**Four-axis SCARA robot arm for bench assembly**

**Who needs it**
- Machine builders who fit out assembly cells for electronics and small-appliance plants. They need to screw, dispense, press and move small parts.
- They buy in series against competing offers: a middle-priced product, where cost matters but a stopped line costs more.
- 1,500 arms a year.

**Work**
- Reach 600 mm, vertical stroke 200 mm, payload up to 6 kg.
- Shoulder ±133°, elbow ±153°, tool rotation ±360°.
- Top speeds, each axis alone: 315°/s, 325°/s, 1,100 mm/s and 2,000°/s.
- Vertical force 150 N continuous, 350 N briefly. Tool torque 3.8 N m continuous, 11 N m briefly.
- Repeatability in the level plane ±0.02 mm.

**Fit**
- Four M8 bolts on a 150 mm square. Foot within 250 × 200 mm, rear plugs excluded.
- At most 22 kg without controller.
- Existing tool holders clamp on a round end, 20 mm in diameter and 30 mm long. A 12 mm hose must reach the tool along its axis.
- Our separate controller supplies 220 V motor power, 24 V and 5 V through one size 10 B connector.
- Users need 15 signal cores, two 6 mm air lines and one 4 mm, from base to outer arm.

**Safety and service**
- Dry indoor halls. Wiring to IEC 60204-1.
- The load stays up when power fails. After an emergency stop, a person can move it by hand.
- Positions survive a month switched off.
- In a runaway the arm mustn't strike its base or fold into itself.
- Moving cables can be replaced without opening the arm joints.

**Maker**
- A mid-sized automation firm with machining, sheet-metal, welding and assembly shops, and regular suppliers of castings, forgings, mouldings, extrusions, electronics, coatings and drive components.

**Design reasoning**

**What 6 kg at 600 mm asks**

The tool end sets the loads. I allow 0.6 kg for its shaft, so 6.6 kg at 0.6 m gives 2.4 kg m² about the shoulder. If the outer arm weighs about 8.4 kg and I put all of it at 0.5 m, it adds 2.1. With the inner arm and rotor I plan for 4.8 kg m². At 315°/s, or 5.5 rad/s, that is ½ × 4.8 × 5.5² = 73 J, which a stop must absorb. Pressing down with 350 N tilts the shoulder by 350 × 0.6 = 210 N m, less the arm's weight. Pulling up with 350 N, the outer arm's weight adds 8.4 × 9.81 × 0.5 = 41 N m instead.

Repeatability of ±0.02 mm at 600 mm allows 33 microradians. A planetary gearbox with 3 arcminutes of play would let the tool wander 0.5 mm. I choose strain wave reducers with built-in crossed roller bearings: size 25 at the shoulder, size 20 at the elbow. With the flexspline fixed, they turn 81:1. A 400 W motor gives 1.27 × 81 = 103 N m before losses, and I count on 75. The elbow's 200 W motor gives 52, and I count on 38. At a peak of 178 N m the stretched arm reaches full speed in 5.5 × 4.8 / 178 = 0.15 s. The motor then turns at 4,250 rpm. Both arms swing level, so neither motor needs a brake.

**Lift and roll on one shaft**

A separate screw beside a splined tool shaft would need a carriage and another guide. A hollow ball screw spline does both jobs in one 20 mm shaft, which is also the diameter that the tool holders want. Its 14 mm bore passes the hose. The spline nut sits low, in the nose of the casting, where it takes the tool's side loads. The screw nut stands above it on an aluminium plate and three posts. Two hollow dowels keep the nuts in line.

The lead is 20 mm. At 1,100 mm/s the nut turns at 3,300 rpm. A 10 mm lead would need 6,600 rpm, so the belt would have to gear the 6,000 rpm motor up. A 31:54 belt brings the motor to 5,750 rpm. Its 0.32 N m then lifts with 0.32 × 54/31 × 2π / 0.02 × 0.9 = 158 N. The shaft's own weight takes 6 N of that and leaves 152; a 32-tooth pulley would leave only 147.

Roll needs more reduction: 18:80, then 16:54, together 15:1. Full speed asks 5,000 rpm, and rated torque is 0.32 × 15 × 0.9 = 4.3 N m. At 150 N of lift the screw's reaction takes 150 × 0.02 / 2π = 0.5 N m of that and leaves 3.8; a 20-tooth motor pulley would leave only 3.4. At 1.07 N m motor peak the last belt pulls 4.76 N m / 12.73 mm = 374 N, so it gets a 5 mm pitch and 20 mm width. The first roll belt pulls 125 N and the lift belt 72 N, so a 3 mm pitch does for them.

The 18-tooth pulley's roots lie at 14.1 mm, so its guide rings have a bore of their own, 14 mm. At the keyway's corners 1.4 mm of wall is left. The key pushes with 1.07 N m / 4 mm = 268 N at most; on the 11 mm between its round ends, 1.2 mm high, that is 268 / (1.2 × 11) = 20 N/mm², which the aluminium bears easily.

The screw brings two consequences. When the tool turns, the lift motor must follow or the shaft climbs. And both motors need brakes: with only the screw nut held, the load would spin the shaft down its own thread.

I could keep these two motors in the base and run belts through the elbow. In the outer arm they weigh 0.7 kg each, at 0.39 and 0.51 m, and add only 0.29 kg m², about 6%. That buys short belts. The motors and the countershaft stand on three identical slotted plates, whose tension screws push them back.

**Castings, sheet and skins**

The base, inner arm and outer arm are A356 gravity die castings. At 1,500 a year a metal die pays, while pressure die tools would be hard to justify, and thick hubs beside thin walls suit gravity filling. The shape must give draft, room for risers and 1.5 mm of stock on the seats.

The shoulder motor hangs inside the base under its reducer, which keeps the foot to 218 × 172 mm. With the elbow square, 6 kg twists the inner arm by 59 N × 0.3 m = 18 N m. An open trough is weak in twist, so it gets diagonal ribs and a 3 mm plate on thirteen screws. I estimate 50,000 to 100,000 N m/rad, a droop of 0.05 to 0.1 mm at the tool, still to be measured.

Most flat covers and the brackets are laser-cut steel; the base's top plate and the inner arm's plate are aluminium. The outer arm's hood, cap and band are moulded PC-ABS, 2.5 mm thick in the hood. They needn't carry the cables: the conduit hangs on a bent steel bracket beneath. Pulleys are turned from toothed aluminium bar, which saves cutting teeth one pulley at a time.

**Leads that go round the elbow**

Leads through the joints would need hollow motors and reducers, because both motors sit on their axes. I take a 25 mm conduit in an arch from base to outer arm. Twelve leads and tubes fill 53% of its 21 mm bore. The user panel is also the harness's end plate. In the base its leads end in plugs that pass the top opening, and its air tubes push into unions. The whole harness therefore changes as one unit, with the joints closed. The power plugs have different keys, and the other plugs have different housings.

An encoder board in the base adds a lithium cell. At 0.2 mA, a month takes 144 mA h, far below what an AA lithium cell holds. The cell comes out through a small rear hatch. Meanwhile a 0.47 F capacitor carries the counts: half an hour costs it 0.2 mA × 1,800 s / 0.47 F = 0.8 V.

**Stops that give way once**

A solid stop would put those 73 J into screws and castings. I put a mild steel block under the inner arm, with arched flanks 4.5 mm thick over a window and a 1.5 mm urethane skin. The skin takes a slow touch. In a runaway the flank caves in: 73 J over 5 mm is about 15 kN on average. A motor that still drives adds 178 N m × 5 / 88 = 10 J, and the depth of crushing must still be worked out with that. The elbow has a slotted block on the same principle. The blocks, skins and stop screws are then renewed. First contact comes at 133.4° and about 153.4°, just outside the working ranges. The lift has a collar and a urethane buffer at each end, 203.5 mm apart in travel.

**Putting it together**

The shoulder drive is built on its flange and lowered into the base. The elbow drive joins the two arms, which are then bolted to the shoulder from above. Next come the spline nut, the bracket and the belt drives, then the shaft with its screw nut. Harness and covers follow, and the base plugs are made through the rear opening.

**Check against the brief**

- Reach 600 mm and stroke 200 mm: met, with 300 + 300 and 203.5 mm, but the lowest 60 mm of the stroke lie below the foot, so using them takes a raised mount or a bench edge. Angles: met for each axis by itself. With shoulder and elbow both far round the same way, the outer arm would meet the conduit and the tool shaft the base, so the controller must bar that zone. Roll is limited by software only.
- Payload 6 kg: the drives carry it, with 6.6 × 9.81 = 65 N on the lift's 158. The reducer bearings' tilting loads, up to about 250 N m at the shoulder and 120 at the elbow when the tool pulls up with 350 N, must be confirmed with the supplier.
- Speeds, each axis alone: lift and roll met by motor speed, 5,750 and 5,000 of 6,000 rpm, if the screw nut's supplier allows it 3,300 rpm; the shoulder and elbow motors must reach 4,250 and 4,390 rpm, to be confirmed with their supplier. Full roll adds 581 rpm to the lift motor, 6,330 in all, so with both together the lift drops to about 1,040 mm/s in one direction.
- Lift 350 N and roll 11 N m, briefly: met by calculation, also together, with 1.07 × 54/31 × 2π / 0.02 × 0.9 − 6 = 521 N and 1.07 × 15 × 0.9 − 1.1 = 13.3 N m. Continuous 150 N and 3.8 N m: not shown. The sums above give 152 N and 3.8 N m, but at a guessed 90% efficiency: continuous force, torque and heating are to be tested, and a shortfall needs stronger motors.
- Repeatability: to be tested.
- Foot 218 × 172 mm, bolt square 150 mm, tool end 20 × 30 mm, 14 mm bore for the hose, 10 B connector and user lines (15 cores, three tubes): met. Three ball grooves and a flat run into the tool end, so holders must grip all round it; whether the existing ones do is to be asked of the buyer. Mass: met, 20 kg of 22.
- Load held in a power cut: both brakes close; holding to be tested. Hand release: not shown yet. The button frees lift and roll while the controller supplies 24 V; shoulder and elbow have no brakes, but are pushed through their reducers. Without mains, a 1.2 A h battery in the controller supplies it to the button, but not to the brake contact, so the brakes still close by themselves. Freed, both draw 0.6 A, and ten minutes take 0.1 A h. The button frees both brakes at once, so the load must be held. Relays in the controller, which close without current, short the lift and roll motors' windings whenever these are without power, in a mains failure too, so that a freed load sinks slowly; sinking speed and the hand force on every axis are to be tested.
- Month switched off: met by calculation, with 144 mA h of the cell's 2,400 or so.
- Runaway: missed in part. The stops are sized to keep the inner arm off the base's gland and the arms off each other, to be proved by a crash test. But with the elbow folded, a runaway shoulder can still bring the tool shaft against the base. A separate safety circuit must watch both arm angles, cut power ahead of that zone and brake both arm motors through their windings until the arms stand still, so that they can then be moved by hand; the stopping angles, to be worked out and tested, widen the barred zone.
- IEC 60204-1: plugs are keyed for it; earthing and insulation to be tested. The 0.34 mm² power cores are under the 0.75 mm² of its table: they must grow, or their strength must be proved.
- Harness change: met; the largest plug, 25 × 9 mm, passes the 34 mm opening.
- Life: not shown; reducers, screw and belts are to be worked out for the buyer's work cycle, and the harness flexed on test.
- Cost: not costed; to be done before release.

The weak spot in service is the shoulder motor. The arm must come off to reach it, and the robot is then calibrated again. That buys a compact base, but whether the buyer can bear such a stop is an open question to him.

To the buyer: the watch on the arm angles isn't yet in the model that follows. It protects people and holds up the robot's release. So do the relays and the battery, until the controller has them and they are tested.

design.py (build123d, millimetres) builds the pieces and their assembly, and ends with product, the parts list, where each made piece names the folder of its shop programs. Its other words: bodies: what moves as one, the first standing still; joins: how the copies of a body hold; joints: a tree, each at 0 in the pose drawn; flexible: thin and springy; stops: copies that meet at the end of a range; couples: gears, screws, belts and cables; cables: drawn only; order: each copy with the way it comes from, and how far; show: about six seconds of the product at work; stands: false if it is held, hung or bolted down; mounted: what a wall, door or bench holds; in_place: wound, tied or threaded where it sits; carries: the load of its use; yearly: how many are made in a year; spec: the ratings, loads, sizes and flows of such a product; drives: what moves each axis; tools: tool points with their payload; unit: two parts of one bought reducer or screw. Part 1 of 4:

FILE: design.py
"""Four-axis SCARA robot: 600 mm reach, 200 mm stroke, 6 kg payload."""
from functools import cache
from math import asin, copysign, cos, pi, radians, sin, sqrt, tan

from build123d import *


# Each link has its origin on its joint's axis, with x along the link and heights counted from the bench.
INNER_L, OUTER_L = 300, 300
SHOULDER_POSE, ELBOW_POSE = -38, 48
SHOULDER_RANGE, ELBOW_RANGE, ROLL_RANGE = 133, 153, 360
STOCK = 1.5  # left on the castings for machining
UP = (Align.CENTER, Align.CENTER, Align.MIN)


def circle(d, count, start=0.0, centre=(0, 0)):
    """The places of a bolt circle."""
    return [(centre[0] + d / 2 * cos(a), centre[1] + d / 2 * sin(a)) for a in (radians(start + 360 * k / count) for k in range(count))]


def paired(*places):
    """Each place, and its twin across the link's middle."""
    return [(x, side * y) for x, y in places for side in (-1, 1)]


# Threads and clearance holes
PITCH = {3: 0.5, 4: 0.7, 5: 0.8, 6: 1, 8: 1.25, 16: 1.5}
CLEAR = {3: 3.4, 4: 4.5, 5: 5.5, 8: 9}
SUNK_D = 6.8  # countersink for ISO 10642 M3
CLINCH = {3: (4.2, 6.3, 1.5), 4: (5.4, 7.9, 2)}  # self-clinching nuts: hole in the sheet, body, height
STUD_D, STUD_L = 4, 10  # self-clinching studs
LEAD_IN, PLAY, PRESS = 0.5, 0.03, 0.04

# Base
BASE_REAR, BASE_HALF, BASE_NOSE, BASE_TOP, BASE_DRAFT, BASE_WALL = -148, 66.5, 3.5, 160, 1, 7
SLOPE_X, SLOPE_ANGLE = -35, 46.5
COLUMN_R, COLUMN_TOP = 65, 171
FOOT_H, FOOT_HALF, FOOT_FRONT, FOOT_BLEND = 10, 86, 35, 3
FOOT_EARTH, NOSE_RELIEF_HALF = (8, 80), 27  # an M4 thread for the site's earth lead, and the relief under the nose
FOOT_HOLES = paired((22, 75), (-128, 75))  # 150 mm square for M8
FOOT_SCREW_L, FOOT_WASHER = 20, 1.6  # the screws go on into the bench
DOWEL_HOLES, DOWEL_D = paired((-53, 76)), 6
SHELF_LOW, SHELF_TOP, SHELF_BORE, COLUMN_BORE, CEILING = 120, 133, 92, 113, 148
BASE_STOPS = paired((-72, 50))
STOP_BOSS_D, STOP_BOSS_LOW = 20, 130  # under each stop screw
WINDOW_HALF, WINDOW_LOW, WINDOW_TOP = 43, 23, 134
BOTTOM_RECESS, BOTTOM_T, BOTTOM_SCREWS = 4, 1.52, paired((-5, 63), (-112, 63))
BASE_GLAND, GLAND_WAY, GLAND_WAY_LOW = (-126, 0), 34, 144
BASE_EARTH = (-119.5, 29)  # under the top plate
TOP_FRONT, TOP_HALF, TOP_T, TOP_SCREWS = -98, 40, 4.76, paired((-133, 32), (-106, 32))
PANEL_T = 1.9
REAR_HALF, REAR_LOW, REAR_TOP = 58, 12, 148
REAR_SCREWS = [(u, v) for v in (18, 141) for u in (-50, 50)]  # the rear panel's places: across as seen from behind, and height
SOCKET_AT, REAR_DSUB, REAR_AIR = (-22, 76), (13, 84), [(13, 32), (33, 32), (33, 50)]
REAR_EARTHS = [(13, 52), (13, 111), (13, 126)]  # a stud for each earth lead
HATCH_AT, HATCH, HATCH_OPENING, HATCH_SCREWS = (33, 97), (23, 75), (19, 54), [(0, -32.5), (0, 32.5)]  # of the encoder cell
SOCKET_CUT, SOCKET_HOLES = (35, 65), paired((-16, 41.5), (16, 41.5))  # heavy-duty connector, size 10 B
ENCODER_BOARD, ENCODER_BOARD_AT, ENCODER_BOARD_HOLES = (76, 46), (-88, -10), paired((-33, 18), (33, 18))
CELL_HOLES = [(-15, 0), (15, 0)]
STANDOFF_D, STANDOFF_L, BOARD_T, BOARD_R, BOARD_HOLE = 4.2, 8, 1.6, 2, 3.2
INDEX_D, INDEX_L = 1.6, 3.5  # zero marks of both arm joints

# Inner arm
ARM_LOW, ARM_TOP, ARM_DRAFT = 172, 222, 2
SHOULDER_R, ELBOW_R = 64, 53
ARM_WALL, ARM_RIB, SHOULDER_HUB = 6, 6.5, 48
ARM_DIAGONALS = [(95, 0), (160, 52), (225, 0)]  # these ribs and the screwed-on plate keep the arm from twisting
SHOULDER_SEAT, CAP_SEAT, CAP_D, CAP_L = 180, 207, 8, 5
SMALL_CAP_AT, SMALL_CAP_D, SMALL_CAP_SEAT = (61, 0), 6, 216  # it shuts an M5 thread for the shipping strap
ELBOW_SEAT, ELBOW_SCREW_SEAT, ELBOW_WELL = 215, 202, 74
ELBOW_FLOOR, PLUG_THREAD, PLUG_WAY = 207, 16, 26  # a plug under the wave generator's screw: the motor comes off without the arm
ARM_RECESS, ARM_PLATE_T, ARM_BOSS_W = 5.5, 3.04, 11
ARM_SIDE_SCREWS = paired((75, 50.5), (112, 49.5), (160, 47.5), (208, 46), (250, 44.5))
ARM_PLATE_SCREWS = [*ARM_SIDE_SCREWS, *paired((INNER_L, 43)), (INNER_L + 43, 0)]
ARM_STOPS, ARM_STOP_H, ARM_STOP_PAD = paired((230, 11)), 2.5, (16, 38)

# End stops: on each arm joint a mild steel block meets the heads of two M8 screws
# Its urethane skin takes a slow overrun. In a runaway the flank behind the skin caves in, and so limits the force on screws and castings.
BLOCK_X, BLOCK_L, BLOCK_W, BLOCK_H, BLOCK_PITCH, BUFFER_T = 87, 46, 20, 11, 35, 1.5
BLOCK_SPIGOT, BLOCK_COUNTERBORE = (11, 5), (9, 5.5)  # diameter, length
BLOCK_RIB, BLOCK_RIB_END = 22, 112  # its seat on the arm
FLANK_R, FLANK_T, FLANK_FILLET = 20, 4.5, 2.5  # the shoulder's flanks are arched, and yield at about 16 kN
ELBOW_BLOCK_L, ELBOW_BLOCK_W, ELBOW_BLOCK_H, ELBOW_BLOCK_X, ELBOW_BLOCK_SUNK, ELBOW_BUFFER_T = 29, 26, 9, 68, 3, 2
ELBOW_FLANK_T, ELBOW_SLOT = 3.5, (20, 4.5)  # the elbow's are straight, and yield at 4 to 8 kN until their slot is shut

# Outer arm casting; its outline is a row of corners (x, y, radius)
CHASSIS_LOW, RIM, CHASSIS_DRAFT, CHASSIS_WALL, FLOOR = 231, 272, 1.5, 8, 237
CHASSIS_PLAN = [(-52, 35, 12), (-5, 56, 120), (75, 67, 500), (190, 70, 1500), (374, 59, 60)]
COLLAR_RING_R, COLLAR_RING_LOW = 50, 223
NOSE_R, NOSE_LOW, NOSE_FLOOR, NOSE_ROOM, NOSE_HOLE = 30, 186, 193, 40, 24
GREASE_HOLE, GREASE_Z = 3, 195
GREASE_PORT, GREASE_PORT_Z = 6, 250.5  # in the rear face, into the elbow reducer
POCKET_TOP, DECK, DECK_R, DECK_FRONT = 244, 258, 52, 28
SPLINE_SEAT, NUT_POSTS_TOP, NUT_POSTS = 240, 295, [*paired((246, 43)), (353.5, 0)]
SLEEVE_D, SLEEVE_L, SLEEVE_SEAT = 8, 10, 5.5  # hollow dowels in both rear posts keep the screw nut on the spline nut's axis
SLEEVE_SLIP = SLEEVE_D + PLAY  # they are pressed into the posts, and the plate slips over them
POST_THREAD_TOP = NUT_POSTS_TOP - SLEEVE_L / 2  # the front post is relieved as deep as the dowels sit, so each post has two diameters of thread
PAD_L, PAD_W, PAD_Y, PAD_PITCH = 28, 10, 47, 16
BRACKET_SCREWS, CHEEK_SCREWS = paired((54, 14)), paired((20, 42))
CHASSIS_STOP, CHASSIS_STOP_TOP = (65, 0), 243  # the elbow block's screw
THREAD_L = dict(bottom=6, base_stop=22, arm_plate=10.5, block=17, strap=10, ring=9, stop=18, band=7, bracket=9, pad=9.5, spline=7.2, post=15, rear=14, port=9)

# Cover, cap and band
WALL, BAND_H, BAND_SCREWS = 2.5, 4, paired((133, 64.3), (323, 57.5), (-47.5, 20))
BAND_HOLE, ROOF_HOLE = 3.8, 4  # wide for M3, for the mouldings' shrinkage
FLANGE_T, FLANGE_INSET = 2, 2.4  # the cover's foot lies 5.5 wide on the rim all round
BAND_SKIRT, BAND_GAP = 2, 0.2  # the skirt stays off the rim, so that the band bears on the foot
BAND_GATE, GATE_POCKET, GATE_POCKET_DEPTH = (165, 66.5), (22, 16), 0.5  # the stub of the band's gate lies in a pocket of the rim, under the skirt
COVER_PLAN = [(-42, 29, 18), (-2, 47.5, 110), (75, 58.5, 500), (190, 61.5, 1500), (330, 52.5, 0)]
ROOF, COVER_DRAFT, BEVEL = 415, 3, 7
CHEEK = [(318, RIM - 20, 0), (316, 340, 60), (289, ROOF, 18)]
TOWER_FOOT, TOWER_HEAD = (298, 67, 49, RIM), (296.5, 61, 44, 480)  # middle, half length, half width, height
SEAM_Z, SEAM_ANGLE, CAP_Z, CAP_ANGLE = 449.5, 15, 468.5, 10  # on the shaft's axis
CAP_TOP, CAP_HOLE = (295, 56, 37), 41
CAP_BOSSES, CAP_BOSS_D, CAP_BOSS_L = (256, 333), 7, 12
ROOF_OPENING = [(-10, 20, 8), (20, 32, 40), (70, 40, 80), (119, 41, 6)]
ROOF_SCREWS = paired((-17, 10), (125, 34))

# User panel and harness bracket
USER_PLAN = [(-22, 16.5, 6), (20, 34.5, 40), (70, 41.2, 80), (130, 43.5, 6)]
USER_LOW = ROOF - WALL - PANEL_T
ARM_GLAND, LAMP_AT, BUTTON_AT, USER_DSUB, USER_AIR = (16, 0), (61, 23), (90, -31), (98, 22), [(54, -28), (71, -28), (59, -8)]
GLAND_THREAD, LAMP_THREAD, FITTING_THREAD = 32, 22, 12
DSUB_CUT, DSUB_PITCH, DSUB_HOLE = (27.5, 11), 33.3, 3.1  # D-sub 15
USER_SCREWS = paired((28, 27))
BRACKET_X, BRACKET_T, BRACKET_BEND, BRACKET_HALF, BRACKET_REAR, BRACKET_TOE, BRACKET_FOOT_HALF = 42, 2.28, 2.5, 38, 10, 61, 22
BRACKET_WINDOW, BRACKET_EARTH = (22, 330, 380), (-17, 391)
FORK_W, FORK_SLIT = 43, 10  # the shelf is a fork round the gland's nut, slit down to the window, so the finished harness drops in from above
WEB_HALF, CHEEK_TOP, CHEEK_REAR, CHEEK_FOOT, CHEEK_TOE = 29, 394, 27, (12, 28), 47.5  # both sides of the web are bent back, each with a foot of its own
CHEEK_SLOPE = (272, 300)  # between these heights the cheeks narrow, to leave the elbow motor's plugs free
BRAKE_BOARD, BRAKE_BOARD_Z, BRAKE_BOARD_HOLES = (54, 44), 290, [(x, y) for y in (-17, 5) for x in (-21, 21)]
CLIP_STUD = (112, -8)  # under the user panel

# Servo motors: frame, length, flange, bolt circle, screw, pilot, shaft, shaft length, encoder cap, brake, key (width, length, depth in the shaft)
MOTOR_400 = dict(frame=60, length=106, flange=7, bolts=70, screw=5, pilot=50, shaft=14, out=30, cap=24, brake=0, key=(5, 20, 3))
MOTOR_200 = dict(MOTOR_400, length=84)
MOTOR_100 = dict(frame=40, length=112, flange=5, bolts=46, screw=4, pilot=30, shaft=8, out=25, cap=22, brake=26, key=(3, 14, 1.8))  # this frame is sold with a 3 mm key in its 8 mm shaft

# Strain wave reducers, 80:1, with the flexspline fixed: they turn 81:1
SIZE_25 = dict(d=110, ring=21, bolts=102, screw=4, out=85, out_bolts=77, height=35, wave=62, pilot=76, shaft_end=12, holding=2)
SIZE_20 = dict(d=90, ring=17, bolts=84, screw=3, out=70, out_bolts=62, height=29, wave=50, pilot=64, shaft_end=16, holding=0)
WAVE_RATIO, RING_SCREWS, OUTPUT_SCREWS = 81, 12, 16
DOWEL_DEPTH = 6  # a pilot centres each housing and each output, and a diamond pin of the screws' size clocks it
DOWEL_ROOM = DOWEL_DEPTH + 1  # the hole that takes its head is blind, so the pin is shut in
DOWEL_OVER, DOWEL_LAND, DOWEL_RELIEF = 0.01, 0.2, 30  # the pin's shank over its size, the width of its lands as a part of its size, and the angle of the flats beside them
CORD, SEAL_WIDTH, SEAL_DEPTH, MOTOR_SEAL = 1.5, 2, 1.15, 54  # O-rings of the grease rooms, squeezed 23%
ADAPTER_T, ADAPTER_SPIGOT, ADAPTER_PILOT, ADAPTER_BORE, MOTOR_RECESS, MOTOR_THREAD = 12, 6, 2, 36, 4, 10.5

# Ball screw spline
SHAFT_D, SHAFT_BORE, SHAFT_L, SHAFT_LOW, LEAD, TOOL_END = 20, 14, 405, 133, 20, 30
NUT_D, NUT_FLANGE, NUT_FLANGE_T, NUT_BOLTS, NUT_RING, NUT_HUB, NUT_FACE_BOLTS = 48, 64, 6, 56, 19, 39.5, 31
NUT_TOP, SCREW_NUT_L, SPLINE_NUT_L, NUT_PLATE_T = 16, 45, 59, 12
COLLAR_D, COLLAR_H, COLLAR_HEIGHTS, COLLAR_SLIT, COLLAR_SCREW, COLLAR_SEAT = 35, 11, (163.5, 523), 1.5, (13.8, 5), 3.5
RETAINER_GROOVE, RETAINER_T, RETAINER_ROOM = (19, 1.3), 1.2, 29  # a circlip DIN 471 is sunk into each collar's outer face
LIFT_BUFFER_T, LIFT_BUFFER_D, LIFT_BUFFER_SKIRT, BUFFER_BORE = 6, 46, 6, 22
NOSE_BUFFER_D, NOSE_BUFFER_T, NOSE_RECESS_D, NOSE_RECESS = 40, 5, 39.2, 3

# Belt drives. Belts of the GT form: pitch, cord line over the pulley's tips, back, and the groove's radius, depth and tip radius.
GT3 = dict(pitch=3, cord=0.38, back=1.27, radius=0.85, depth=1.17, edge=0.25)
GT5 = dict(pitch=5, cord=0.57, back=1.88, radius=1.44, depth=1.97, edge=0.42)
FLANK_ANGLE = 6
# At the amplifiers' 3 A peak (1.07 N m) the lift belt pulls 72 N of 180 allowed, the roll belt 125 N of 240, and the spline belt 374 N of 560, with 6.9 teeth in mesh.
LIFT_BELT = dict(form=GT3, teeth=(31, 54), length=306, width=9)
ROLL_BELT = dict(form=GT3, teeth=(18, 80), length=285, width=12)
COUNTER_BELT = dict(form=GT5, teeth=(16, 54), length=475, width=20)
LIFT_BELT_Z, ROLL_BELT_Z, COUNTER_BELT_Z = 282, 246.5, 265
LIFT_PAD, ROLL_PAD, COUNTER_PAD = 292, 260, 278
PLATE_T, PLATE_L, PLATE_HALF, PLATE_BEND, PLATE_SLOT, TAB_L = 3.04, 45, 53, 3, 9, 16
PLATE_CORNER, TENSION_Z, TENSION_L = (6, 26), -9, 20  # the front corners are cut back, to give the next plate its travel
SMALL_HUB, LARGE_HUB, RING_T, SMALL_RING, LARGE_RING = 15.5, 18, 1, 28, 35
ROLL_HUB = 14  # just under the roots of the roll pulley's teeth
BEARING, BEARING_GAP, HOUSING_D, HOUSING_FLANGE, HOUSING_FLANGE_T, HOUSING_H = (10, 26, 8), 16, 34, 54, 5, 36  # bearing 6000
COUNTER_KEY, COUNTER_COLLAR = (3, 32), 14


def centres(drive):
    """The distance between a belt's two pulleys."""
    small, large = (n * drive["form"]["pitch"] / pi for n in drive["teeth"])
    free = drive["length"] - pi * (small + large) / 2
    return round((free + sqrt(free ** 2 - 2 * (large - small) ** 2)) / 4, 1)


LIFT_X = OUTER_L - centres(LIFT_BELT)
COUNTER_X = OUTER_L - centres(COUNTER_BELT)
ROLL_X = COUNTER_X - centres(ROLL_BELT)
PADS = [(ROLL_X, ROLL_PAD), (COUNTER_X, COUNTER_PAD), (LIFT_X, LIFT_PAD)]
PAD_SCREWS, PAD_DRAFT, PAD_FILLET = paired((-PAD_PITCH / 2, PAD_Y), (PAD_PITCH / 2, PAD_Y)), 2, 1.5
SCREW_SEAT = NUT_POSTS_TOP + NUT_PLATE_T
# The buffers stand 1.5 mm under and 2 mm over the 200 mm stroke.
LIFT_STOPS = [SCREW_SEAT + NUT_TOP + LIFT_BUFFER_T - COLLAR_HEIGHTS[1], NOSE_LOW + NOSE_RECESS - NOSE_BUFFER_T - COLLAR_HEIGHTS[0] - COLLAR_H]


# ---------------------------------------------------------------- outlines and features that several pieces share

def rounded(corners):
    """A polygon of (x, y, radius) corners."""
    with BuildSketch() as shape:
        Polygon(*[c[:2] for c in corners], align=None)
        for x, y, radius in corners:
            if radius:
                fillet(shape.vertices().sort_by_distance((x, y, 0))[0], radius)
    return shape.sketch


def symmetric(half, grow=0.0):
    """An outline from its corners on one side of the link's middle, rear to front."""
    corners = [(x, -y, r) for x, y, r in half] + half[::-1]
    with BuildSketch() as shape:
        add(rounded(corners))
        if grow:
            offset(amount=grow, kind=Kind.INTERSECTION)
    return shape.sketch


def belted(r0, r1, distance, start=0.0):
    """Two circles on the x axis and the tangents between them."""
    lean = asin((r0 - r1) / distance)
    a, b = (start + r0 * sin(lean), r0 * cos(lean)), (start + distance + r1 * sin(lean), r1 * cos(lean))
    with BuildSketch() as shape:
        with BuildLine():
            ThreePointArc(a, (start - r0, 0), (a[0], -a[1]))
            Line((a[0], -a[1]), (b[0], -b[1]))
            ThreePointArc((b[0], -b[1]), (start + distance + r1, 0), b)
            Line(b, a)
        make_face()
    return shape.sketch


def oblong(x0, x1, half, radius, y=0.0):
    return rounded([(x0, y - half, radius), (x1, y - half, radius), (x1, y + half, radius), (x0, y + half, radius)])


def disc(d, at=(0, 0)):
    with BuildSketch() as shape:
        with Locations(at):
            Circle(d / 2)
    return shape.sketch


def rise(sketch, z0, z1, draft=0.0, mode=Mode.ADD):
    """Extrudes a sketch from one height to another; with draft it narrows on the way."""
    solids = [Solid.extrude(Pos(0, 0, z0) * face, (0, 0, z1 - z0)) for face in sketch.faces()]
    if draft:
        start = Plane((0, 0, z0), z_dir=(0, 0, z1 - z0))
        solids = [s.draft([f for f in s.faces() if f.bounding_box().size.Z > 1e-3], start, draft) for s in solids]
    add(solids, mode=mode)


def turned(profile, at=(0, 0), mode=Mode.ADD):
    """Revolves a closed row of (radius, z) about an upright axis."""
    face = Face(Wire.make_polygon([(at[0] + r, at[1], z) for r, z in profile]))
    revolve(face, Axis((*at, 0), (0, 0, 1)), mode=mode)


def bore(d, z0, z1, at=(0, 0), lead=LEAD_IN):
    """A bore entered at z0, with its lead-in."""
    way = 1 if z1 > z0 else -1
    turned([(0, z0), (d / 2 + lead, z0), (d / 2, z0 + way * lead), (d / 2, z1), (0, z1)], at, Mode.SUBTRACT)


def holes(places, d, z0, z1, plane=Plane.XY):
    """Holes of one size between two heights over a plane."""
    with Locations(*[plane * Pos(x, y, min(z0, z1)) for x, y in places]):
        Cylinder(d / 2, abs(z1 - z0), align=UP, mode=Mode.SUBTRACT)


def tapped(places, d, z0, z1):
    """Blind threads from z0 to z1, in core holes that go two pitches deeper."""
    way = 1 if z1 > z0 else -1
    holes(places, d, z0, z1)
    holes(places, d - PITCH[d], z0, z1 + way * 2 * PITCH[d])


def reamed(places, d, z0, z1):
    """Blind dowel holes from z0 to z1, in drilled holes that go 2 deeper."""
    holes(places, d, z0, z1)
    holes(places, d - 0.2, z0, z1 + (2 if z1 > z0 else -2))


def ring_dowel(g, side=-1):
    """Where a reducer's housing is clocked; side is 1 as the reducer sees it."""
    return [(0, side * g["bolts"] / 2)]


def output_dowel(g, side=1, centre=(0, 0)):
    return circle(g["out_bolts"], 1, side * 180 / OUTPUT_SCREWS, centre)


def seal_groove(inside, z0, z1):
    """The groove for an O-ring of this bore."""
    r, half = (inside + CORD) / 2, SEAL_WIDTH / 2
    turned([(r - half, z0), (r + half, z0), (r + half, z1), (r - half, z1)], mode=Mode.SUBTRACT)


def at_height(part, z):
    return part.edges().filter_by(lambda e: abs(e.bounding_box().min.Z - z) < 1e-3 and abs(e.bounding_box().max.Z - z) < 1e-3)


def leaning(height, draft):
    return height * tan(radians(draft))


# ---------------------------------------------------------------- base

def base_plan(rear, half, nose, corner):
    with BuildSketch() as shape:
        with BuildLine():
            Polyline((nose, half), (rear, half), (rear, -half), (nose, -half))
            ThreePointArc((nose, -half), (nose + half, 0), (nose, half))
        make_face()
        fillet(shape.vertices().group_by(Axis.X)[0], corner)
    return shape.sketch


@cache
def base_skin():
    rear = BASE_REAR - STOCK - leaning(BASE_TOP, BASE_DRAFT)
    with BuildPart() as skin:
        rise(base_plan(rear, BASE_HALF, BASE_NOSE, 9), FOOT_H - 1, BASE_TOP, BASE_DRAFT)
        split(bisect_by=Plane((SLOPE_X, 0, BASE_TOP), z_dir=(sin(radians(SLOPE_ANGLE)), 0, cos(radians(SLOPE_ANGLE)))), keep=Keep.BOTTOM)
        fillet(skin.edges().filter_by(Axis.Y).sort_by_distance((SLOPE_X, 0, BASE_TOP))[0], 12)
        fillet([e for e in skin.edges() if e.bounding_box().min.Z > 2 * FOOT_H], 3)
        rise(disc(2 * COLUMN_R), FOOT_H, COLUMN_TOP + STOCK, BASE_DRAFT)
        with BuildPart() as foot:
            rise(symmetric([(rear - 0.5, FOOT_HALF, 10), (FOOT_FRONT, FOOT_HALF, 16), (FOOT_FRONT + 22, 36, 4)]), -STOCK, FOOT_H, 2)
            fillet(at_height(foot.part, FOOT_H), 2)
        rise(disc(2 * (BASE_HALF + leaning(FOOT_H - 1 + STOCK, BASE_DRAFT)), (BASE_NOSE, 0)), -STOCK, FOOT_H - 1, BASE_DRAFT)
        with BuildPart():  # the blend from foot to side wall, which stops short of the washers
            rise(oblong(FOOT_HOLES[-1][0] + 10, BASE_NOSE - 1, BASE_HALF + FOOT_BLEND, 0), FOOT_H - 1, FOOT_H + FOOT_BLEND, 5)
            holes([(s * (BASE_HALF + FOOT_BLEND - 0.2), FOOT_H + FOOT_BLEND - 0.1) for s in (-1, 1)], 2 * FOOT_BLEND, BASE_REAR, BASE_NOSE, Plane.YZ)
    return skin.part


# ---------------------------------------------------------------- inner arm

def arm_plan(grow=0.0):
    return belted(SHOULDER_R + grow, ELBOW_R + grow, INNER_L)


@cache
def arm_skin():
    with BuildPart() as skin:
        rise(arm_plan(), ARM_LOW - STOCK, ARM_TOP, ARM_DRAFT)
        fillet(at_height(skin.part, ARM_TOP), 1.5)
        with Locations(*[(x, y, ARM_TOP) for x, y in ARM_STOPS]):
            Cone(10.5, 7, ARM_STOP_H, align=UP)
    return skin.part


# ---------------------------------------------------------------- outer arm

@cache
def chassis_skin():
    with BuildPart() as skin:
        rise(symmetric(CHASSIS_PLAN), RIM + STOCK, CHASSIS_LOW, CHASSIS_DRAFT)
        rise(disc(2 * NOSE_R, (OUTER_L, 0)), CHASSIS_LOW, NOSE_LOW - STOCK, CHASSIS_DRAFT)
        fillet(at_height(skin.part, CHASSIS_LOW).filter_by(lambda e: abs(e.length - 2 * pi * NOSE_R) < 0.1), 6)
        rise(disc(2 * COLLAR_RING_R), CHASSIS_LOW, COLLAR_RING_LOW - STOCK, CHASSIS_DRAFT)
    return skin.part


def slanted(z, angle, x=OUTER_L):
    """A plane that falls toward the nose, with its origin over x."""
    return Plane((x, 0, z - leaning(x - OUTER_L, angle)), x_dir=(cos(radians(angle)), 0, -sin(radians(angle))), z_dir=(sin(radians(angle)), 0, cos(radians(angle))))


def oval(plane, length, width):
    return Face(Wire([Edge.make_ellipse(length, width, plane)]))


def tower(inset, low):
    """The oval tower up to the seam under the cap."""
    (x0, a0, b0, z0), (x1, a1, b1, z1) = TOWER_FOOT, TOWER_HEAD
    t = (low - z0) / (z1 - z0)
    with BuildPart() as solid:
        loft([oval(Plane((x0 + t * (x1 - x0), 0, low)), a0 + t * (a1 - a0) - inset, b0 + t * (b1 - b0) - inset), oval(Plane((x1, 0, z1)), a1 - inset, b1 - inset)], ruled=True)
        split(bisect_by=slanted(SEAM_Z, SEAM_ANGLE).offset(-inset), keep=Keep.BOTTOM)
    return solid.part


def hood(inset, low):
    """The cover's main body, with the bevel that runs round its roof and down both cheeks."""
    with BuildPart() as solid:
        rise(symmetric(COVER_PLAN, leaning(RIM - low, COVER_DRAFT) - inset), low, ROOF + 10, COVER_DRAFT)
        with BuildSketch(Plane.XZ) as side:
            add(rounded([(-80, CHEEK[0][1], 0), *CHEEK, (-80, ROOF, 0)]))
            if inset:
                offset(amount=-inset, kind=Kind.INTERSECTION)
        extrude(amount=100, both=True, mode=Mode.INTERSECT)
        roof = solid.faces().sort_by(Axis.Z)[-1]
        cheeks = [e for e in solid.edges() if e.center().X > CHEEK[2][0] - 20 and abs(e.center().Y) > 20 and e.bounding_box().size.Z > 1]
        chamfer([*cheeks, *[e for e in roof.edges() if abs(e.center().Y) > 1 or e.center().X < 0]], BEVEL - 0.6 * inset)
    return solid.part


def cap_body(inset):
    """From the seam up: a skirt in line with the tower, then a bevel to the sloping top."""
    seam = tower(inset, RIM).faces().sort_by(Axis.Z)[-1].bounding_box()
    x, length, width = seam.center().X, seam.size.X / 2, seam.size.Y / 2
    crease = (SEAM_ANGLE + CAP_ANGLE) / 2 + 1
    with BuildPart() as solid:
        loft([oval(slanted(SEAM_Z - inset / 2, SEAM_ANGLE, x), length / cos(radians(SEAM_ANGLE)), width),
              oval(slanted(SEAM_Z + 8 - inset / 4, crease, x), (length - 0.6) / cos(radians(crease)), width - 0.6),
              oval(slanted(CAP_Z - inset, CAP_ANGLE, CAP_TOP[0]), CAP_TOP[1] - inset * 0.6, CAP_TOP[2] - inset * 0.6)], ruled=True)
    return solid.part


def footprint(grow):
    """The cover's outline on the casting's rim."""
    cheek, side = CHEEK[0][0], COVER_PLAN[-1][1] + 1.2
    with BuildSketch() as shape:
        add(symmetric([*COVER_PLAN[:-1], (cheek - BEVEL, side, 0), (cheek, side - BEVEL, 0)], grow))
        with Locations((TOWER_FOOT[0], 0)):
            Ellipse(TOWER_FOOT[1] + grow, TOWER_FOOT[2] + grow)
    return shape.sketch


def shifted(places, by):
    return [(x + by[0], y + by[1]) for x, y in places]


def hexagon(flats, z0, z1, mode=Mode.ADD):
    with BuildSketch() as shape:
        RegularPolygon(flats / 2, 6, major_radius=False, rotation=30)
    rise(shape.sketch, z0, z1, mode=mode)


# ---------------------------------------------------------------- pieces of the base

REAR = Plane((BASE_REAR, 0, 0), x_dir=(0, -1, 0), z_dir=(-1, 0, 0))


@cache
def base_room():
    """What the lower die forms: the hollow for motor, board and harness."""
    with BuildPart() as room:
        rise(base_plan(BASE_REAR + BASE_WALL - 1, BASE_HALF - BASE_WALL + 0.5, 0, 8), -STOCK, CEILING, 1.5)
        fillet(at_height(room.part, CEILING), 3)
        rise(disc(COLUMN_BORE + 12), CEILING + 1, SHELF_LOW, 1.5, Mode.SUBTRACT)
        rise(oblong(SLOPE_X - 11, BASE_HALF, BASE_HALF, 0), CEILING + 1, SHELF_LOW, 1.5, Mode.SUBTRACT)
        for x, y in BASE_STOPS:
            rise(oblong(x - STOP_BOSS_D / 2, x + STOP_BOSS_D / 2, STOP_BOSS_D, STOP_BOSS_D / 2 - 1, y + copysign(STOP_BOSS_D / 2, y)), CEILING + 1, STOP_BOSS_LOW, 1.5, Mode.SUBTRACT)
    return room.part


def base_well():
    """What the upper die forms: the well of the shoulder drive."""
    with BuildPart() as well:
        r, shelf = COLUMN_BORE / 2 - STOCK, SHELF_BORE / 2 - STOCK
        turned([(0, COLUMN_TOP + STOCK), (r + 0.5, COLUMN_TOP + STOCK), (r - 0.5, SHELF_TOP + STOCK), (shelf + 0.3, SHELF_TOP + STOCK), (shelf - 0.3, SHELF_LOW), (0, SHELF_LOW)])
    return well.part


def base_window():
    """What the slide forms: the opening behind the rear panel."""
    with BuildPart() as window:
        face = REAR.offset(8) * oblong(-WINDOW_HALF, WINDOW_HALF, (WINDOW_TOP - WINDOW_LOW) / 2, 6, (WINDOW_TOP + WINDOW_LOW) / 2).face()
        add(Solid.extrude_taper(-face, (24, 0, 0), 1.5))
    return window.part


@cache
def base_casting():
    with BuildPart() as casting:
        add(base_skin())
        add([base_room(), base_well(), base_window()], mode=Mode.SUBTRACT)
    return casting.part


def bottom_plan(grow=0.0):
    with BuildSketch() as shape:
        add(oblong(BASE_REAR + 3.5 - grow, 8 + grow, 68 + grow, 8 + grow))
        Circle(63.5 + grow)
    return shape.sketch


def top_plan(grow=0.0, rear=BASE_REAR):
    front, half = TOP_FRONT + grow, TOP_HALF + grow
    return symmetric([(rear, half, 0), (front, half, 8 + grow)])


def index_mark(at, z0, z1):
    holes([at], INDEX_D, z0, z1)


BASE_INDEX = (0, COLUMN_R - 2.8)


def make_base():
    with BuildPart() as base:
        add(base_casting())
        # machined faces
        split(bisect_by=Plane.XY, keep=Keep.TOP)
        split(bisect_by=Plane.XY.offset(COLUMN_TOP), keep=Keep.BOTTOM)
        split(bisect_by=REAR, keep=Keep.BOTTOM)
        # underside
        rise(bottom_plan() + oblong(0, 2 * BASE_HALF, NOSE_RELIEF_HALF, 0), 0, BOTTOM_RECESS, mode=Mode.SUBTRACT)
        tapped(BOTTOM_SCREWS, 3, BOTTOM_RECESS, BOTTOM_RECESS + THREAD_L["bottom"])
        holes(FOOT_HOLES, CLEAR[8], 0, FOOT_H)
        holes(DOWEL_HOLES, DOWEL_D, 0, FOOT_H)
        holes([FOOT_EARTH], 4, 0, FOOT_H)
        # seat of the shoulder drive
        bore(COLUMN_BORE, COLUMN_TOP, SHELF_TOP)
        bore(SHELF_BORE, SHELF_TOP, SHELF_LOW)
        holes(circle(SIZE_25["bolts"], RING_SCREWS, 15), 4, SHELF_LOW, SHELF_TOP)
        reamed(ring_dowel(SIZE_25), SIZE_25["screw"], SHELF_TOP, SHELF_TOP - DOWEL_ROOM)
        index_mark(BASE_INDEX, COLUMN_TOP - INDEX_L, COLUMN_TOP)
        # top
        rise(top_plan(rear=BASE_REAR - 1), BASE_TOP - TOP_T, BASE_TOP, mode=Mode.SUBTRACT)
        holes([BASE_GLAND], GLAND_WAY, GLAND_WAY_LOW, BASE_TOP)
        holes(TOP_SCREWS, 3, CEILING - 1, BASE_TOP)
        holes([BASE_EARTH], 4, CEILING - 1, BASE_TOP)
        tapped(BASE_STOPS, 8, BASE_TOP, BASE_TOP - THREAD_L["base_stop"])
        # rear
        holes(REAR_SCREWS, 4, -THREAD_L["rear"], 0, REAR)
    return base.part


BOARD_STANDOFFS = shifted(ENCODER_BOARD_HOLES, ENCODER_BOARD_AT)


def make_bottom_plate():
    with BuildPart() as plate:
        rise(bottom_plan(-0.5), 0, BOTTOM_T)
        holes(BOTTOM_SCREWS, CLEAR[3], 0, BOTTOM_T)
        holes(BOARD_STANDOFFS, STANDOFF_D, 0, BOTTOM_T)
    return plate.part


def make_top_plate():
    with BuildPart() as plate:
        rise(top_plan(-0.4), 0, TOP_T)
        holes([BASE_GLAND], GLAND_THREAD, 0, TOP_T)
        with Locations(*[(x, y, TOP_T) for x, y in TOP_SCREWS]):
            CounterSinkHole(CLEAR[3] / 2, SUNK_D / 2, counter_sink_angle=90)
    return plate.part


def dsub_screws(at, upright=False):
    return shifted([(0, s * DSUB_PITCH / 2) if upright else (s * DSUB_PITCH / 2, 0) for s in (-1, 1)], at)


def rear_blank():
    with BuildSketch() as shape:
        add(oblong(-REAR_HALF, REAR_HALF, (REAR_TOP - REAR_LOW) / 2, 4, (REAR_TOP + REAR_LOW) / 2))
        with Locations(SOCKET_AT):
            RectangleRounded(*SOCKET_CUT, 2, mode=Mode.SUBTRACT)
        with Locations(REAR_DSUB):
            RectangleRounded(*DSUB_CUT[::-1], 2, mode=Mode.SUBTRACT)
        with Locations(HATCH_AT):
            RectangleRounded(*HATCH_OPENING, 1, mode=Mode.SUBTRACT)
        for places, d in ((REAR_AIR, FITTING_THREAD + 0.4), (REAR_SCREWS, CLEAR[4]), (shifted(SOCKET_HOLES, SOCKET_AT), CLINCH[4][0]), (shifted(HATCH_SCREWS, HATCH_AT), CLINCH[3][0])):
            with Locations(*places):
                Circle(d / 2, mode=Mode.SUBTRACT)
    return shape.sketch


def make_rear_panel():
    with BuildPart() as panel:
        rise(rear_blank(), 0, PANEL_T)
        holes(dsub_screws(REAR_DSUB, True), DSUB_HOLE, 0, PANEL_T)
        holes(REAR_EARTHS, STUD_D, 0, PANEL_T)
    return panel.part


HATCH_STANDOFFS = [(y, x) for x, y in CELL_HOLES]


def make_cell_hatch():
    """Carries the encoder cell on its inside."""
    with BuildPart() as hatch:
        rise(oblong(-HATCH[0] / 2, HATCH[0] / 2, HATCH[1] / 2, 4), 0, PANEL_T)
        holes(HATCH_SCREWS, CLEAR[3], 0, PANEL_T)
        holes(HATCH_STANDOFFS, STANDOFF_D, 0, PANEL_T)
    return hatch.part


HOLDING_SCREWS = circle(SIZE_25["bolts"], SIZE_25["holding"])  # they keep reducer and flange together until the drive is in the base


def make_motor_flange():
    """Centres the shoulder motor and its reducer on each other and in the base."""
    rim, spigot, pilot, c = SIZE_25["d"] / 2, (SHELF_BORE - PLAY) / 2, (SIZE_25["pilot"] - PLAY) / 2, LEAD_IN
    low, top = -ADAPTER_SPIGOT, ADAPTER_T + ADAPTER_PILOT
    with BuildPart() as flange:
        turned([(0, low), (spigot - c, low), (spigot, low + c), (spigot, 0), (rim - c, 0), (rim, c), (rim, ADAPTER_T - c), (rim - c, ADAPTER_T), (pilot, ADAPTER_T), (pilot, top - c), (pilot - c, top), (0, top)])
        bore(MOTOR_400["pilot"], low, low + MOTOR_RECESS)
        seal_groove(MOTOR_SEAL, low, low + SEAL_DEPTH)
        holes([(0, 0)], ADAPTER_BORE, low, top)
        holes(circle(SIZE_25["bolts"], RING_SCREWS, 15), CLEAR[4], 0, ADAPTER_T)
        holes(HOLDING_SCREWS + ring_dowel(SIZE_25), 4, 0, ADAPTER_T)
        tapped(circle(MOTOR_400["bolts"], 4, 45), 5, low, low + MOTOR_THREAD)
    return flange.part


# ---------------------------------------------------------------- pieces of the inner arm

def stepped_core(z, steps, at):
    """A round core that enters at z and narrows by (diameter, end height) steps."""
    profile = [(0, z)]
    for d, end in steps:
        profile += [(d / 2, z), (d / 2 - leaning(abs(end - z), 2), end)]
        z = end
    turned(profile + [(0, z)], at)


@cache
def arm_lower_cores():
    """The pockets between the ribs, the grease room of the shoulder and the well under the elbow."""
    with BuildSketch() as pockets:
        add(arm_plan(-ARM_WALL))
        Circle(SHOULDER_HUB, mode=Mode.SUBTRACT)
        with Locations((INNER_L, 0)):
            Circle(ELBOW_R - ARM_WALL + 1, mode=Mode.SUBTRACT)
        split(bisect_by=Plane.YZ.offset(INNER_L - 32), keep=Keep.BOTTOM)
        Rectangle(ARM_RIB, 3 * SHOULDER_R, mode=Mode.SUBTRACT)
        for x0, x1, width in ((-SHOULDER_R, 0, ARM_RIB), (0, BLOCK_RIB_END + STOCK, BLOCK_RIB + 2 * STOCK), (ARM_DIAGONALS[-1][0], INNER_L, ARM_RIB)):
            add(oblong(x0, x1, width / 2, 0), mode=Mode.SUBTRACT)
        for side in (-1, 1):
            for (x0, y0), (x1, y1) in zip(ARM_DIAGONALS, ARM_DIAGONALS[1:]):
                add(SlotCenterPoint(((x0 + x1) / 2, side * (y0 + y1) / 2), (x1, side * y1), ARM_RIB, mode=Mode.PRIVATE), mode=Mode.SUBTRACT)
        for x, y in ARM_SIDE_SCREWS:  # bosses on the wall, and a gusset where the diagonals meet it
            out = copysign(ARM_BOSS_W / 2, y)
            gusset = rounded([(x - ARM_BOSS_W, y - out, 0), (x + ARM_BOSS_W, y - out, 0), (x, y + out, 0)])
            add(gusset if x == ARM_DIAGONALS[1][0] else oblong(x - ARM_BOSS_W / 2, x + ARM_BOSS_W / 2, ARM_BOSS_W, 0, y + out), mode=Mode.SUBTRACT)
        with Locations((ARM_STOPS[0][0], 0)):
            Rectangle(*ARM_STOP_PAD, mode=Mode.SUBTRACT)
        fillet(pockets.vertices(), 4)
    with BuildPart() as cores:
        rise(pockets.sketch, ARM_LOW - STOCK, ARM_TOP - ARM_WALL, ARM_DRAFT)
        stepped_core(ARM_LOW - STOCK, [(SIZE_25["out"] - 2 * STOCK, SHOULDER_SEAT - STOCK), (SIZE_25["wave"] - 2, ARM_TOP - ARM_WALL)], (0, 0))
        fillet(at_height(cores.part, ARM_TOP - ARM_WALL), 2)
        stepped_core(ARM_LOW - STOCK, [(ELBOW_WELL - 2 * STOCK, ELBOW_SCREW_SEAT - STOCK)], (INNER_L, 0))
    return cores.part


@cache
def arm_casting():
    with BuildPart() as grease_room:
        stepped_core(ARM_TOP, [(SIZE_20["out"] - 2 * STOCK, ELBOW_SEAT + STOCK), (SIZE_20["wave"] - 2, ELBOW_FLOOR)], (INNER_L, 0))
        fillet(at_height(grease_room.part, ELBOW_FLOOR), 3)
    with BuildPart() as casting:
        add(arm_skin())
        add([arm_lower_cores(), grease_room.part], mode=Mode.SUBTRACT)
    return casting.part


def arm_plate_plan(grow=0.0):
    """Forked round the stop block's seat."""
    with BuildSketch() as shape:
        add(arm_plan(grow - ARM_WALL + 2.5))
        split(bisect_by=Plane.YZ.offset(SHOULDER_R + 1 - grow))
        add(oblong(0, BLOCK_RIB_END - grow, BLOCK_RIB / 2 - grow, 4 - grow), mode=Mode.SUBTRACT)
        fillet(shape.vertices().group_by(Axis.X)[0], 8 + grow)
    return shape.sketch


BLOCK_SCREWS, SPIGOT_FLOOR = [(BLOCK_X + s * BLOCK_PITCH / 2, 0) for s in (-1, 1)], ARM_LOW + BLOCK_SPIGOT[1] + 0.5
SHOULDER_SCREWS = circle(SIZE_25["out_bolts"], OUTPUT_SCREWS)
ELBOW_SCREWS = circle(SIZE_20["out_bolts"], OUTPUT_SCREWS, centre=(INNER_L, 0))
SHOULDER_INDEX, ELBOW_INDEX = (0, SHOULDER_R - 0.1), (INNER_L, ELBOW_R - 1.7)


def make_inner_arm():
    recess = ARM_LOW + ARM_RECESS
    with BuildPart() as arm:
        add(arm_casting())
        split(bisect_by=Plane.XY.offset(ARM_LOW), keep=Keep.TOP)
        # shoulder: seat of the reducer's output, and sixteen capped screws
        bore(SIZE_25["out"], ARM_LOW, SHOULDER_SEAT)
        holes(SHOULDER_SCREWS, CLEAR[4], SHOULDER_SEAT, ARM_TOP)
        holes(SHOULDER_SCREWS, CAP_D, CAP_SEAT, ARM_TOP)
        holes([SMALL_CAP_AT], SMALL_CAP_D, SMALL_CAP_SEAT, ARM_TOP)
        tapped([SMALL_CAP_AT], 5, SMALL_CAP_SEAT, SMALL_CAP_SEAT - THREAD_L["strap"])
        reamed(output_dowel(SIZE_25), SIZE_25["screw"], SHOULDER_SEAT, SHOULDER_SEAT + DOWEL_DEPTH)
        # elbow
        bore(SIZE_20["out"], ARM_TOP, ELBOW_SEAT, (INNER_L, 0))
        holes([(INNER_L, 0)], ELBOW_WELL, ARM_LOW, ELBOW_SCREW_SEAT)
        holes(ELBOW_SCREWS, CLEAR[3], ELBOW_SCREW_SEAT, ELBOW_SEAT)
        reamed(output_dowel(SIZE_20, -1, (INNER_L, 0)), SIZE_20["screw"], ELBOW_SEAT, ELBOW_SEAT - DOWEL_DEPTH)
        holes([(INNER_L, 0)], PLUG_THREAD, ELBOW_SCREW_SEAT, ELBOW_FLOOR)
        tapped(ARM_STOPS, 8, ARM_TOP + ARM_STOP_H, ARM_TOP + ARM_STOP_H - THREAD_L["stop"])
        # underside
        rise(arm_plate_plan(), ARM_LOW, recess, mode=Mode.SUBTRACT)
        tapped(ARM_PLATE_SCREWS, 4, recess, recess + THREAD_L["arm_plate"])
        holes(BLOCK_SCREWS, BLOCK_SPIGOT[0], ARM_LOW, SPIGOT_FLOOR)
        tapped(BLOCK_SCREWS, 5, ARM_LOW, ARM_LOW + THREAD_L["block"])
        index_mark(SHOULDER_INDEX, ARM_LOW, ARM_LOW + INDEX_L)
        index_mark(ELBOW_INDEX, ARM_TOP - INDEX_L, ARM_TOP)
    return arm.part


def make_arm_plate():
    with BuildPart() as plate:
        rise(arm_plate_plan(-0.5), 0, ARM_PLATE_T)
        holes(ARM_PLATE_SCREWS, CLEAR[4], 0, ARM_PLATE_T)
        holes([(INNER_L, 0)], PLUG_WAY, 0, ARM_PLATE_T)
    return plate.part


BLOCK_HOLES = shifted(BLOCK_SCREWS, (-BLOCK_X, 0))


FLANK_CENTRE = BLOCK_W / 2 - FLANK_R


def block_plan():
    """Each side has an arch between two round notches."""
    half, r = BLOCK_W / 2, FLANK_FILLET
    notch = Vector(sqrt((FLANK_R + r) ** 2 - FLANK_R ** 2), half)
    root = Vector(0, FLANK_CENTRE) + Vector(notch.X, FLANK_R) * FLANK_R / (FLANK_R + r)
    with BuildSketch() as shape:
        with BuildLine():
            ThreePointArc((-root.X, root.Y), (0, half), root)
            for s in (-1, 1):
                ThreePointArc((s * root.X, root.Y), (s * notch.X, half - r), (s * (notch.X + r), half))
                Line((s * (notch.X + r), half), (s * BLOCK_L / 2, half))
            mirror(about=Plane.XZ)
            for s in (-1, 1):
                Line((s * BLOCK_L / 2, -half), (s * BLOCK_L / 2, half))
        make_face()
        fillet(shape.vertices().filter_by(lambda v: abs(v.X) > BLOCK_PITCH / 2), 1)
    return shape.sketch


def block_window():
    """The room between both arches."""
    with BuildSketch() as shape:
        with Locations((0, FLANK_CENTRE)):
            Circle(FLANK_R - FLANK_T)
        with Locations((0, -FLANK_CENTRE)):
            Circle(FLANK_R - FLANK_T, mode=Mode.INTERSECT)
        fillet(shape.vertices().filter_by(lambda v: abs(v.Y) < 1e-3), FLANK_FILLET)
    return shape.sketch


SPIGOT_D = BLOCK_SPIGOT[0] - 0.06


def make_stop_block():
    """Bears on the arm at z = 0; its two spigots take the blow, and the screws through them only keep it from tilting."""
    r, low = SPIGOT_D / 2, -BLOCK_SPIGOT[1]
    with BuildPart() as block:
        rise(block_plan(), 0, BLOCK_H)
        rise(block_window(), 0, BLOCK_H, mode=Mode.SUBTRACT)
        for at in BLOCK_HOLES:
            turned([(0, low), (r - LEAD_IN, low), (r, low + LEAD_IN), (r, 0), (0, 0)], at)
        holes(BLOCK_HOLES, CLEAR[5], low, BLOCK_H)
        holes(BLOCK_HOLES, BLOCK_COUNTERBORE[0], BLOCK_H - BLOCK_COUNTERBORE[1], BLOCK_H)
    return block.part


BUFFER_LOW = 1  # the mould closes on this much of the block


def make_shoulder_buffer():
    """A skin along both flanks and round the outer end, keyed into the block's notches."""
    with BuildPart() as buffer:
        rise(oblong(-BLOCK_PITCH / 2, BLOCK_L / 2 + BUFFER_T, BLOCK_W / 2 + BUFFER_T, 1), BUFFER_LOW, BLOCK_H, 1)
        rise(block_plan(), BUFFER_LOW, BLOCK_H, mode=Mode.SUBTRACT)
    return buffer.part


ELBOW_BLOCK_HOLE = (CHASSIS_STOP[0] - ELBOW_BLOCK_X, 0)


def elbow_block_plan(grow=0.0):
    return oblong(-ELBOW_BLOCK_L / 2 - grow, ELBOW_BLOCK_L / 2 + grow, ELBOW_BLOCK_W / 2 + grow, 5 + grow)


ELBOW_SLOTS = paired((0, ELBOW_BLOCK_W / 2 - ELBOW_FLANK_T - ELBOW_SLOT[1] / 2))


def make_elbow_block():
    """Its foot, at z = 0, is sunk into the chassis, which takes the blow; behind each flank lies a slot, and between the slots a solid core."""
    with BuildPart() as block:
        rise(elbow_block_plan(), 0, ELBOW_BLOCK_H)
        with BuildSketch():
            with Locations(*ELBOW_SLOTS):
                SlotOverall(*ELBOW_SLOT)
        extrude(amount=ELBOW_BLOCK_H, mode=Mode.SUBTRACT)
        holes([ELBOW_BLOCK_HOLE], 5, 0, ELBOW_BLOCK_H)
    return block.part


def make_elbow_buffer():
    with BuildPart() as buffer:
        rise(elbow_block_plan(ELBOW_BUFFER_T), ELBOW_BLOCK_SUNK, ELBOW_BLOCK_H, 1)
        rise(elbow_block_plan(), ELBOW_BLOCK_SUNK, ELBOW_BLOCK_H, mode=Mode.SUBTRACT)
    return buffer.part


# ---------------------------------------------------------------- pieces of the outer arm

def boss(at, d, top, mode=Mode.ADD):
    """A round boss on the casting's floor, of diameter d at its top."""
    turned([(0, FLOOR - 1), (d / 2 + leaning(top - FLOOR + 1, CHASSIS_DRAFT), FLOOR - 1), (d / 2, top), (0, top)], at, mode)

@cache
def chassis_room():
    """What the upper die forms under the rim: the tray round its deck, and the hollows of both axes."""
    with BuildPart() as room:
        rise(symmetric(CHASSIS_PLAN, -CHASSIS_WALL), RIM + STOCK, FLOOR, PAD_DRAFT)
        fillet(at_height(room.part, FLOOR), 2.5)
        boss((0, 0), 2 * DECK_R, DECK + STOCK, Mode.SUBTRACT)
        rise(oblong(-2 * DECK_R, DECK_FRONT, 2 * DECK_R, 0), FLOOR - 1, DECK + STOCK, CHASSIS_DRAFT, Mode.SUBTRACT)
        for at in BRACKET_SCREWS:
            boss(at, 12, DECK + STOCK, Mode.SUBTRACT)
        boss(CHASSIS_STOP, 14, CHASSIS_STOP_TOP + STOCK, Mode.SUBTRACT)
        boss((OUTER_L, 0), NUT_FLANGE + 16, SPLINE_SEAT + STOCK, Mode.SUBTRACT)
        stepped_core(SPLINE_SEAT + STOCK, [(NUT_D - 2 * STOCK, SPLINE_SEAT - NUT_RING), (NOSE_ROOM, NOSE_FLOOR)], (OUTER_L, 0))
        fillet(at_height(room.part, NOSE_FLOOR), 2)
        stepped_core(DECK + STOCK, [(MOTOR_200["pilot"] - 2 * STOCK, POCKET_TOP - STOCK)], (0, 0))
    return room.part


@cache
def chassis_casting():
    with BuildPart() as pocket:
        stepped_core(COLLAR_RING_LOW - STOCK, [(SIZE_20["d"] - 2 * STOCK, POCKET_TOP - STOCK)], (0, 0))
    with BuildPart() as casting:
        add(chassis_skin())
        add([chassis_room(), pocket.part], mode=Mode.SUBTRACT)
        for at in NUT_POSTS:
            boss(at, 12, NUT_POSTS_TOP + STOCK)
        for x, top in PADS:
            grow = leaning(top - FLOOR, PAD_DRAFT)
            for y in (-PAD_Y, PAD_Y):
                rise(oblong(x - PAD_L / 2 - grow, x + PAD_L / 2 + grow, PAD_W / 2 + grow, 4, y), FLOOR, top + STOCK, PAD_DRAFT)
        fillet(at_height(casting.part, FLOOR).filter_by(lambda e: 65 < e.center().X < 260 and 30 < abs(e.center().Y) < PAD_Y + PAD_W / 2 + 3 and e.length < 50), PAD_FILLET)
    return casting.part


def deck_plan():
    with BuildSketch() as shape:
        Circle(42)
        add(oblong(20, BRACKET_TOE + 8, BRACKET_FOOT_HALF + 3, 8))
    return shape.sketch


def cheek_pad():
    return oblong(CHEEK_FOOT[0] - 5, CHEEK_FOOT[1] + 5, CHEEK_TOE + 1, 8)


GATE_POCKET_AT = (BAND_GATE[0], BAND_GATE[1] + GATE_POCKET[1] / 2)


def elbow_block_pocket():
    return Pos(ELBOW_BLOCK_X, 0) * elbow_block_plan(0.05)


PORT = Plane((CHASSIS_PLAN[0][0] + leaning(RIM + STOCK - GREASE_PORT_Z, CHASSIS_DRAFT), 0, GREASE_PORT_Z), x_dir=(0, -1, 0), z_dir=(-1, 0, -leaning(1, CHASSIS_DRAFT)))
PORT_L = -CHASSIS_PLAN[0][0] - MOTOR_200["pilot"] / 2 + 1
NUT_SCREWS = circle(NUT_BOLTS, 6, 30)
CHASSIS_INDEX, SPLINE_FACE = (0, COLLAR_RING_R - 0.2), NUT_FLANGE + 3


def make_chassis():
    nose = (OUTER_L, 0)
    with BuildPart() as chassis:
        add(chassis_casting())
        # underside: the elbow reducer's pocket and the nose boss
        holes([(0, 0)], 2 * COLLAR_RING_R + 2, COLLAR_RING_LOW - STOCK, COLLAR_RING_LOW)
        bore(SIZE_20["d"], COLLAR_RING_LOW, POCKET_TOP)
        tapped(circle(SIZE_20["bolts"], RING_SCREWS, 15), 3, POCKET_TOP, POCKET_TOP + THREAD_L["ring"])
        reamed(ring_dowel(SIZE_20), SIZE_20["screw"], POCKET_TOP, POCKET_TOP + DOWEL_DEPTH)
        rise(elbow_block_pocket(), CHASSIS_LOW, CHASSIS_LOW + ELBOW_BLOCK_SUNK, mode=Mode.SUBTRACT)
        holes([CHASSIS_STOP], CLEAR[5], CHASSIS_LOW, CHASSIS_STOP_TOP)
        holes([CHASSIS_STOP], 15, CHASSIS_STOP_TOP, CHASSIS_STOP_TOP + STOCK)
        holes([(0, 0)], GREASE_PORT, -THREAD_L["port"], 0, PORT)
        holes([(0, 0)], GREASE_PORT - PITCH[GREASE_PORT], -PORT_L, 0, PORT)
        index_mark(CHASSIS_INDEX, COLLAR_RING_LOW, COLLAR_RING_LOW + INDEX_L)
        split(bisect_by=Plane.XY.offset(NOSE_LOW), keep=Keep.TOP)
        holes([nose], NOSE_HOLE, NOSE_LOW, NOSE_FLOOR)
        holes([nose], NOSE_RECESS_D, NOSE_LOW, NOSE_LOW + NOSE_RECESS)
        holes([(0, GREASE_Z)], GREASE_HOLE, OUTER_L, OUTER_L + NOSE_R + 1, Plane.YZ)
        # rim
        rise(symmetric(CHASSIS_PLAN, 1) - symmetric(CHASSIS_PLAN, -CHASSIS_WALL - 0.5), RIM, RIM + STOCK, mode=Mode.SUBTRACT)
        tapped(BAND_SCREWS, 3, RIM, RIM - THREAD_L["band"])
        with BuildSketch(Plane.XY.offset(RIM)):
            with Locations(GATE_POCKET_AT):
                SlotOverall(*GATE_POCKET)
        extrude(amount=-GATE_POCKET_DEPTH, mode=Mode.SUBTRACT)
        # deck of the elbow motor and the harness bracket
        rise(deck_plan() + cheek_pad(), DECK, DECK + STOCK, mode=Mode.SUBTRACT)
        bore(MOTOR_200["pilot"], DECK, POCKET_TOP)
        seal_groove(MOTOR_SEAL, DECK - SEAL_DEPTH, DECK)
        tapped(circle(MOTOR_200["bolts"], 4, 45), 5, DECK, DECK - MOTOR_THREAD)
        tapped(BRACKET_SCREWS + CHEEK_SCREWS, 4, DECK, DECK - THREAD_L["bracket"])
        # pads of the three motor plates
        for x, top in PADS:
            for y in (-PAD_Y, PAD_Y):
                rise(oblong(x - PAD_L / 2 - 1, x + PAD_L / 2 + 1, PAD_W / 2 + 1, 1, y), top, top + STOCK, mode=Mode.SUBTRACT)
            tapped(shifted(PAD_SCREWS, (x, 0)), 4, top, top - THREAD_L["pad"])
        # seat of the spline nut, and posts of the screw nut's plate
        holes([nose], SPLINE_FACE, SPLINE_SEAT, SPLINE_SEAT + STOCK)
        bore(NUT_D, SPLINE_SEAT, SPLINE_SEAT - NUT_RING - 1, nose)
        tapped(shifted(NUT_SCREWS, nose), 4, SPLINE_SEAT, SPLINE_SEAT - THREAD_L["spline"])
        split(bisect_by=Plane.XY.offset(NUT_POSTS_TOP), keep=Keep.BOTTOM)
        tapped(NUT_POSTS, 5, NUT_POSTS_TOP, NUT_POSTS_TOP - THREAD_L["post"])
        holes(NUT_POSTS[:2], SLEEVE_D, POST_THREAD_TOP, NUT_POSTS_TOP)
        holes(NUT_POSTS[2:], CLEAR[5], POST_THREAD_TOP, NUT_POSTS_TOP)
    return chassis.part


def bent(line, radius, thickness, half):
    """Sheet that follows a row of (x, z) points on one of its faces; radius lists each bend's, on that face."""
    normals = [Vector(a[1] - b[1], b[0] - a[0]).normalized() for a, b in zip(line, line[1:])]
    shifts = [normals[0], *(a + b for a, b in zip(normals, normals[1:])), normals[-1]]
    turns = [0, *(a.cross(b).Z for a, b in zip(normals, normals[1:])), 0]
    near = [(x, z, r) for (x, z), r in zip(line, [0, *radius, 0])]
    far = [(x + thickness * s.X, z + thickness * s.Y, r and r - thickness * round(t)) for (x, z, r), s, t in zip(near, shifts, turns)]
    extrude(Plane.XZ * rounded(near + far[::-1]), half, both=True)


PLATE_BOLTS, PLATE_HOLE = circle(MOTOR_100["bolts"], 4, 45), MOTOR_100["pilot"] + 0.3
TAB_X = -PLATE_L / 2 - PLATE_BEND
PLATE_FRONT = [(PLATE_L / 2 - PLATE_CORNER[0], PLATE_HALF, 3), (PLATE_L / 2, PLATE_HALF - PLATE_CORNER[1], 10)]


def make_motor_plate():
    """Carries a 40 mm motor or the countershaft; screws in its two tabs push it back to tension the belt."""
    with BuildPart() as plate:
        bent([(TAB_X, -TAB_L), (TAB_X, 0), (PLATE_L / 2, 0)], [PLATE_BEND], PLATE_T, PLATE_HALF)
        rise(symmetric([(TAB_X - 10, PLATE_HALF, 0), *PLATE_FRONT]), -TAB_L, PLATE_T, mode=Mode.INTERSECT)
        rise(oblong(TAB_X - 10, -PLATE_L / 2, PAD_Y - PAD_W / 2, 0), -TAB_L, PLATE_T, mode=Mode.SUBTRACT)
        holes([(0, 0)], PLATE_HOLE, 0, PLATE_T)
        holes(PLATE_BOLTS, CLINCH[4][0], 0, PLATE_T)
        with BuildSketch():
            with Locations(*PAD_SCREWS):
                SlotOverall(PLATE_SLOT, CLEAR[4])
        extrude(amount=PLATE_T, mode=Mode.SUBTRACT)
        holes([(y, TENSION_Z) for y in (-PAD_Y, PAD_Y)], 4, TAB_X - PLATE_T, TAB_X, Plane.YZ)
    return plate.part


NUT_PLATE_HOLES = shifted(NUT_POSTS, (-OUTER_L, 0))
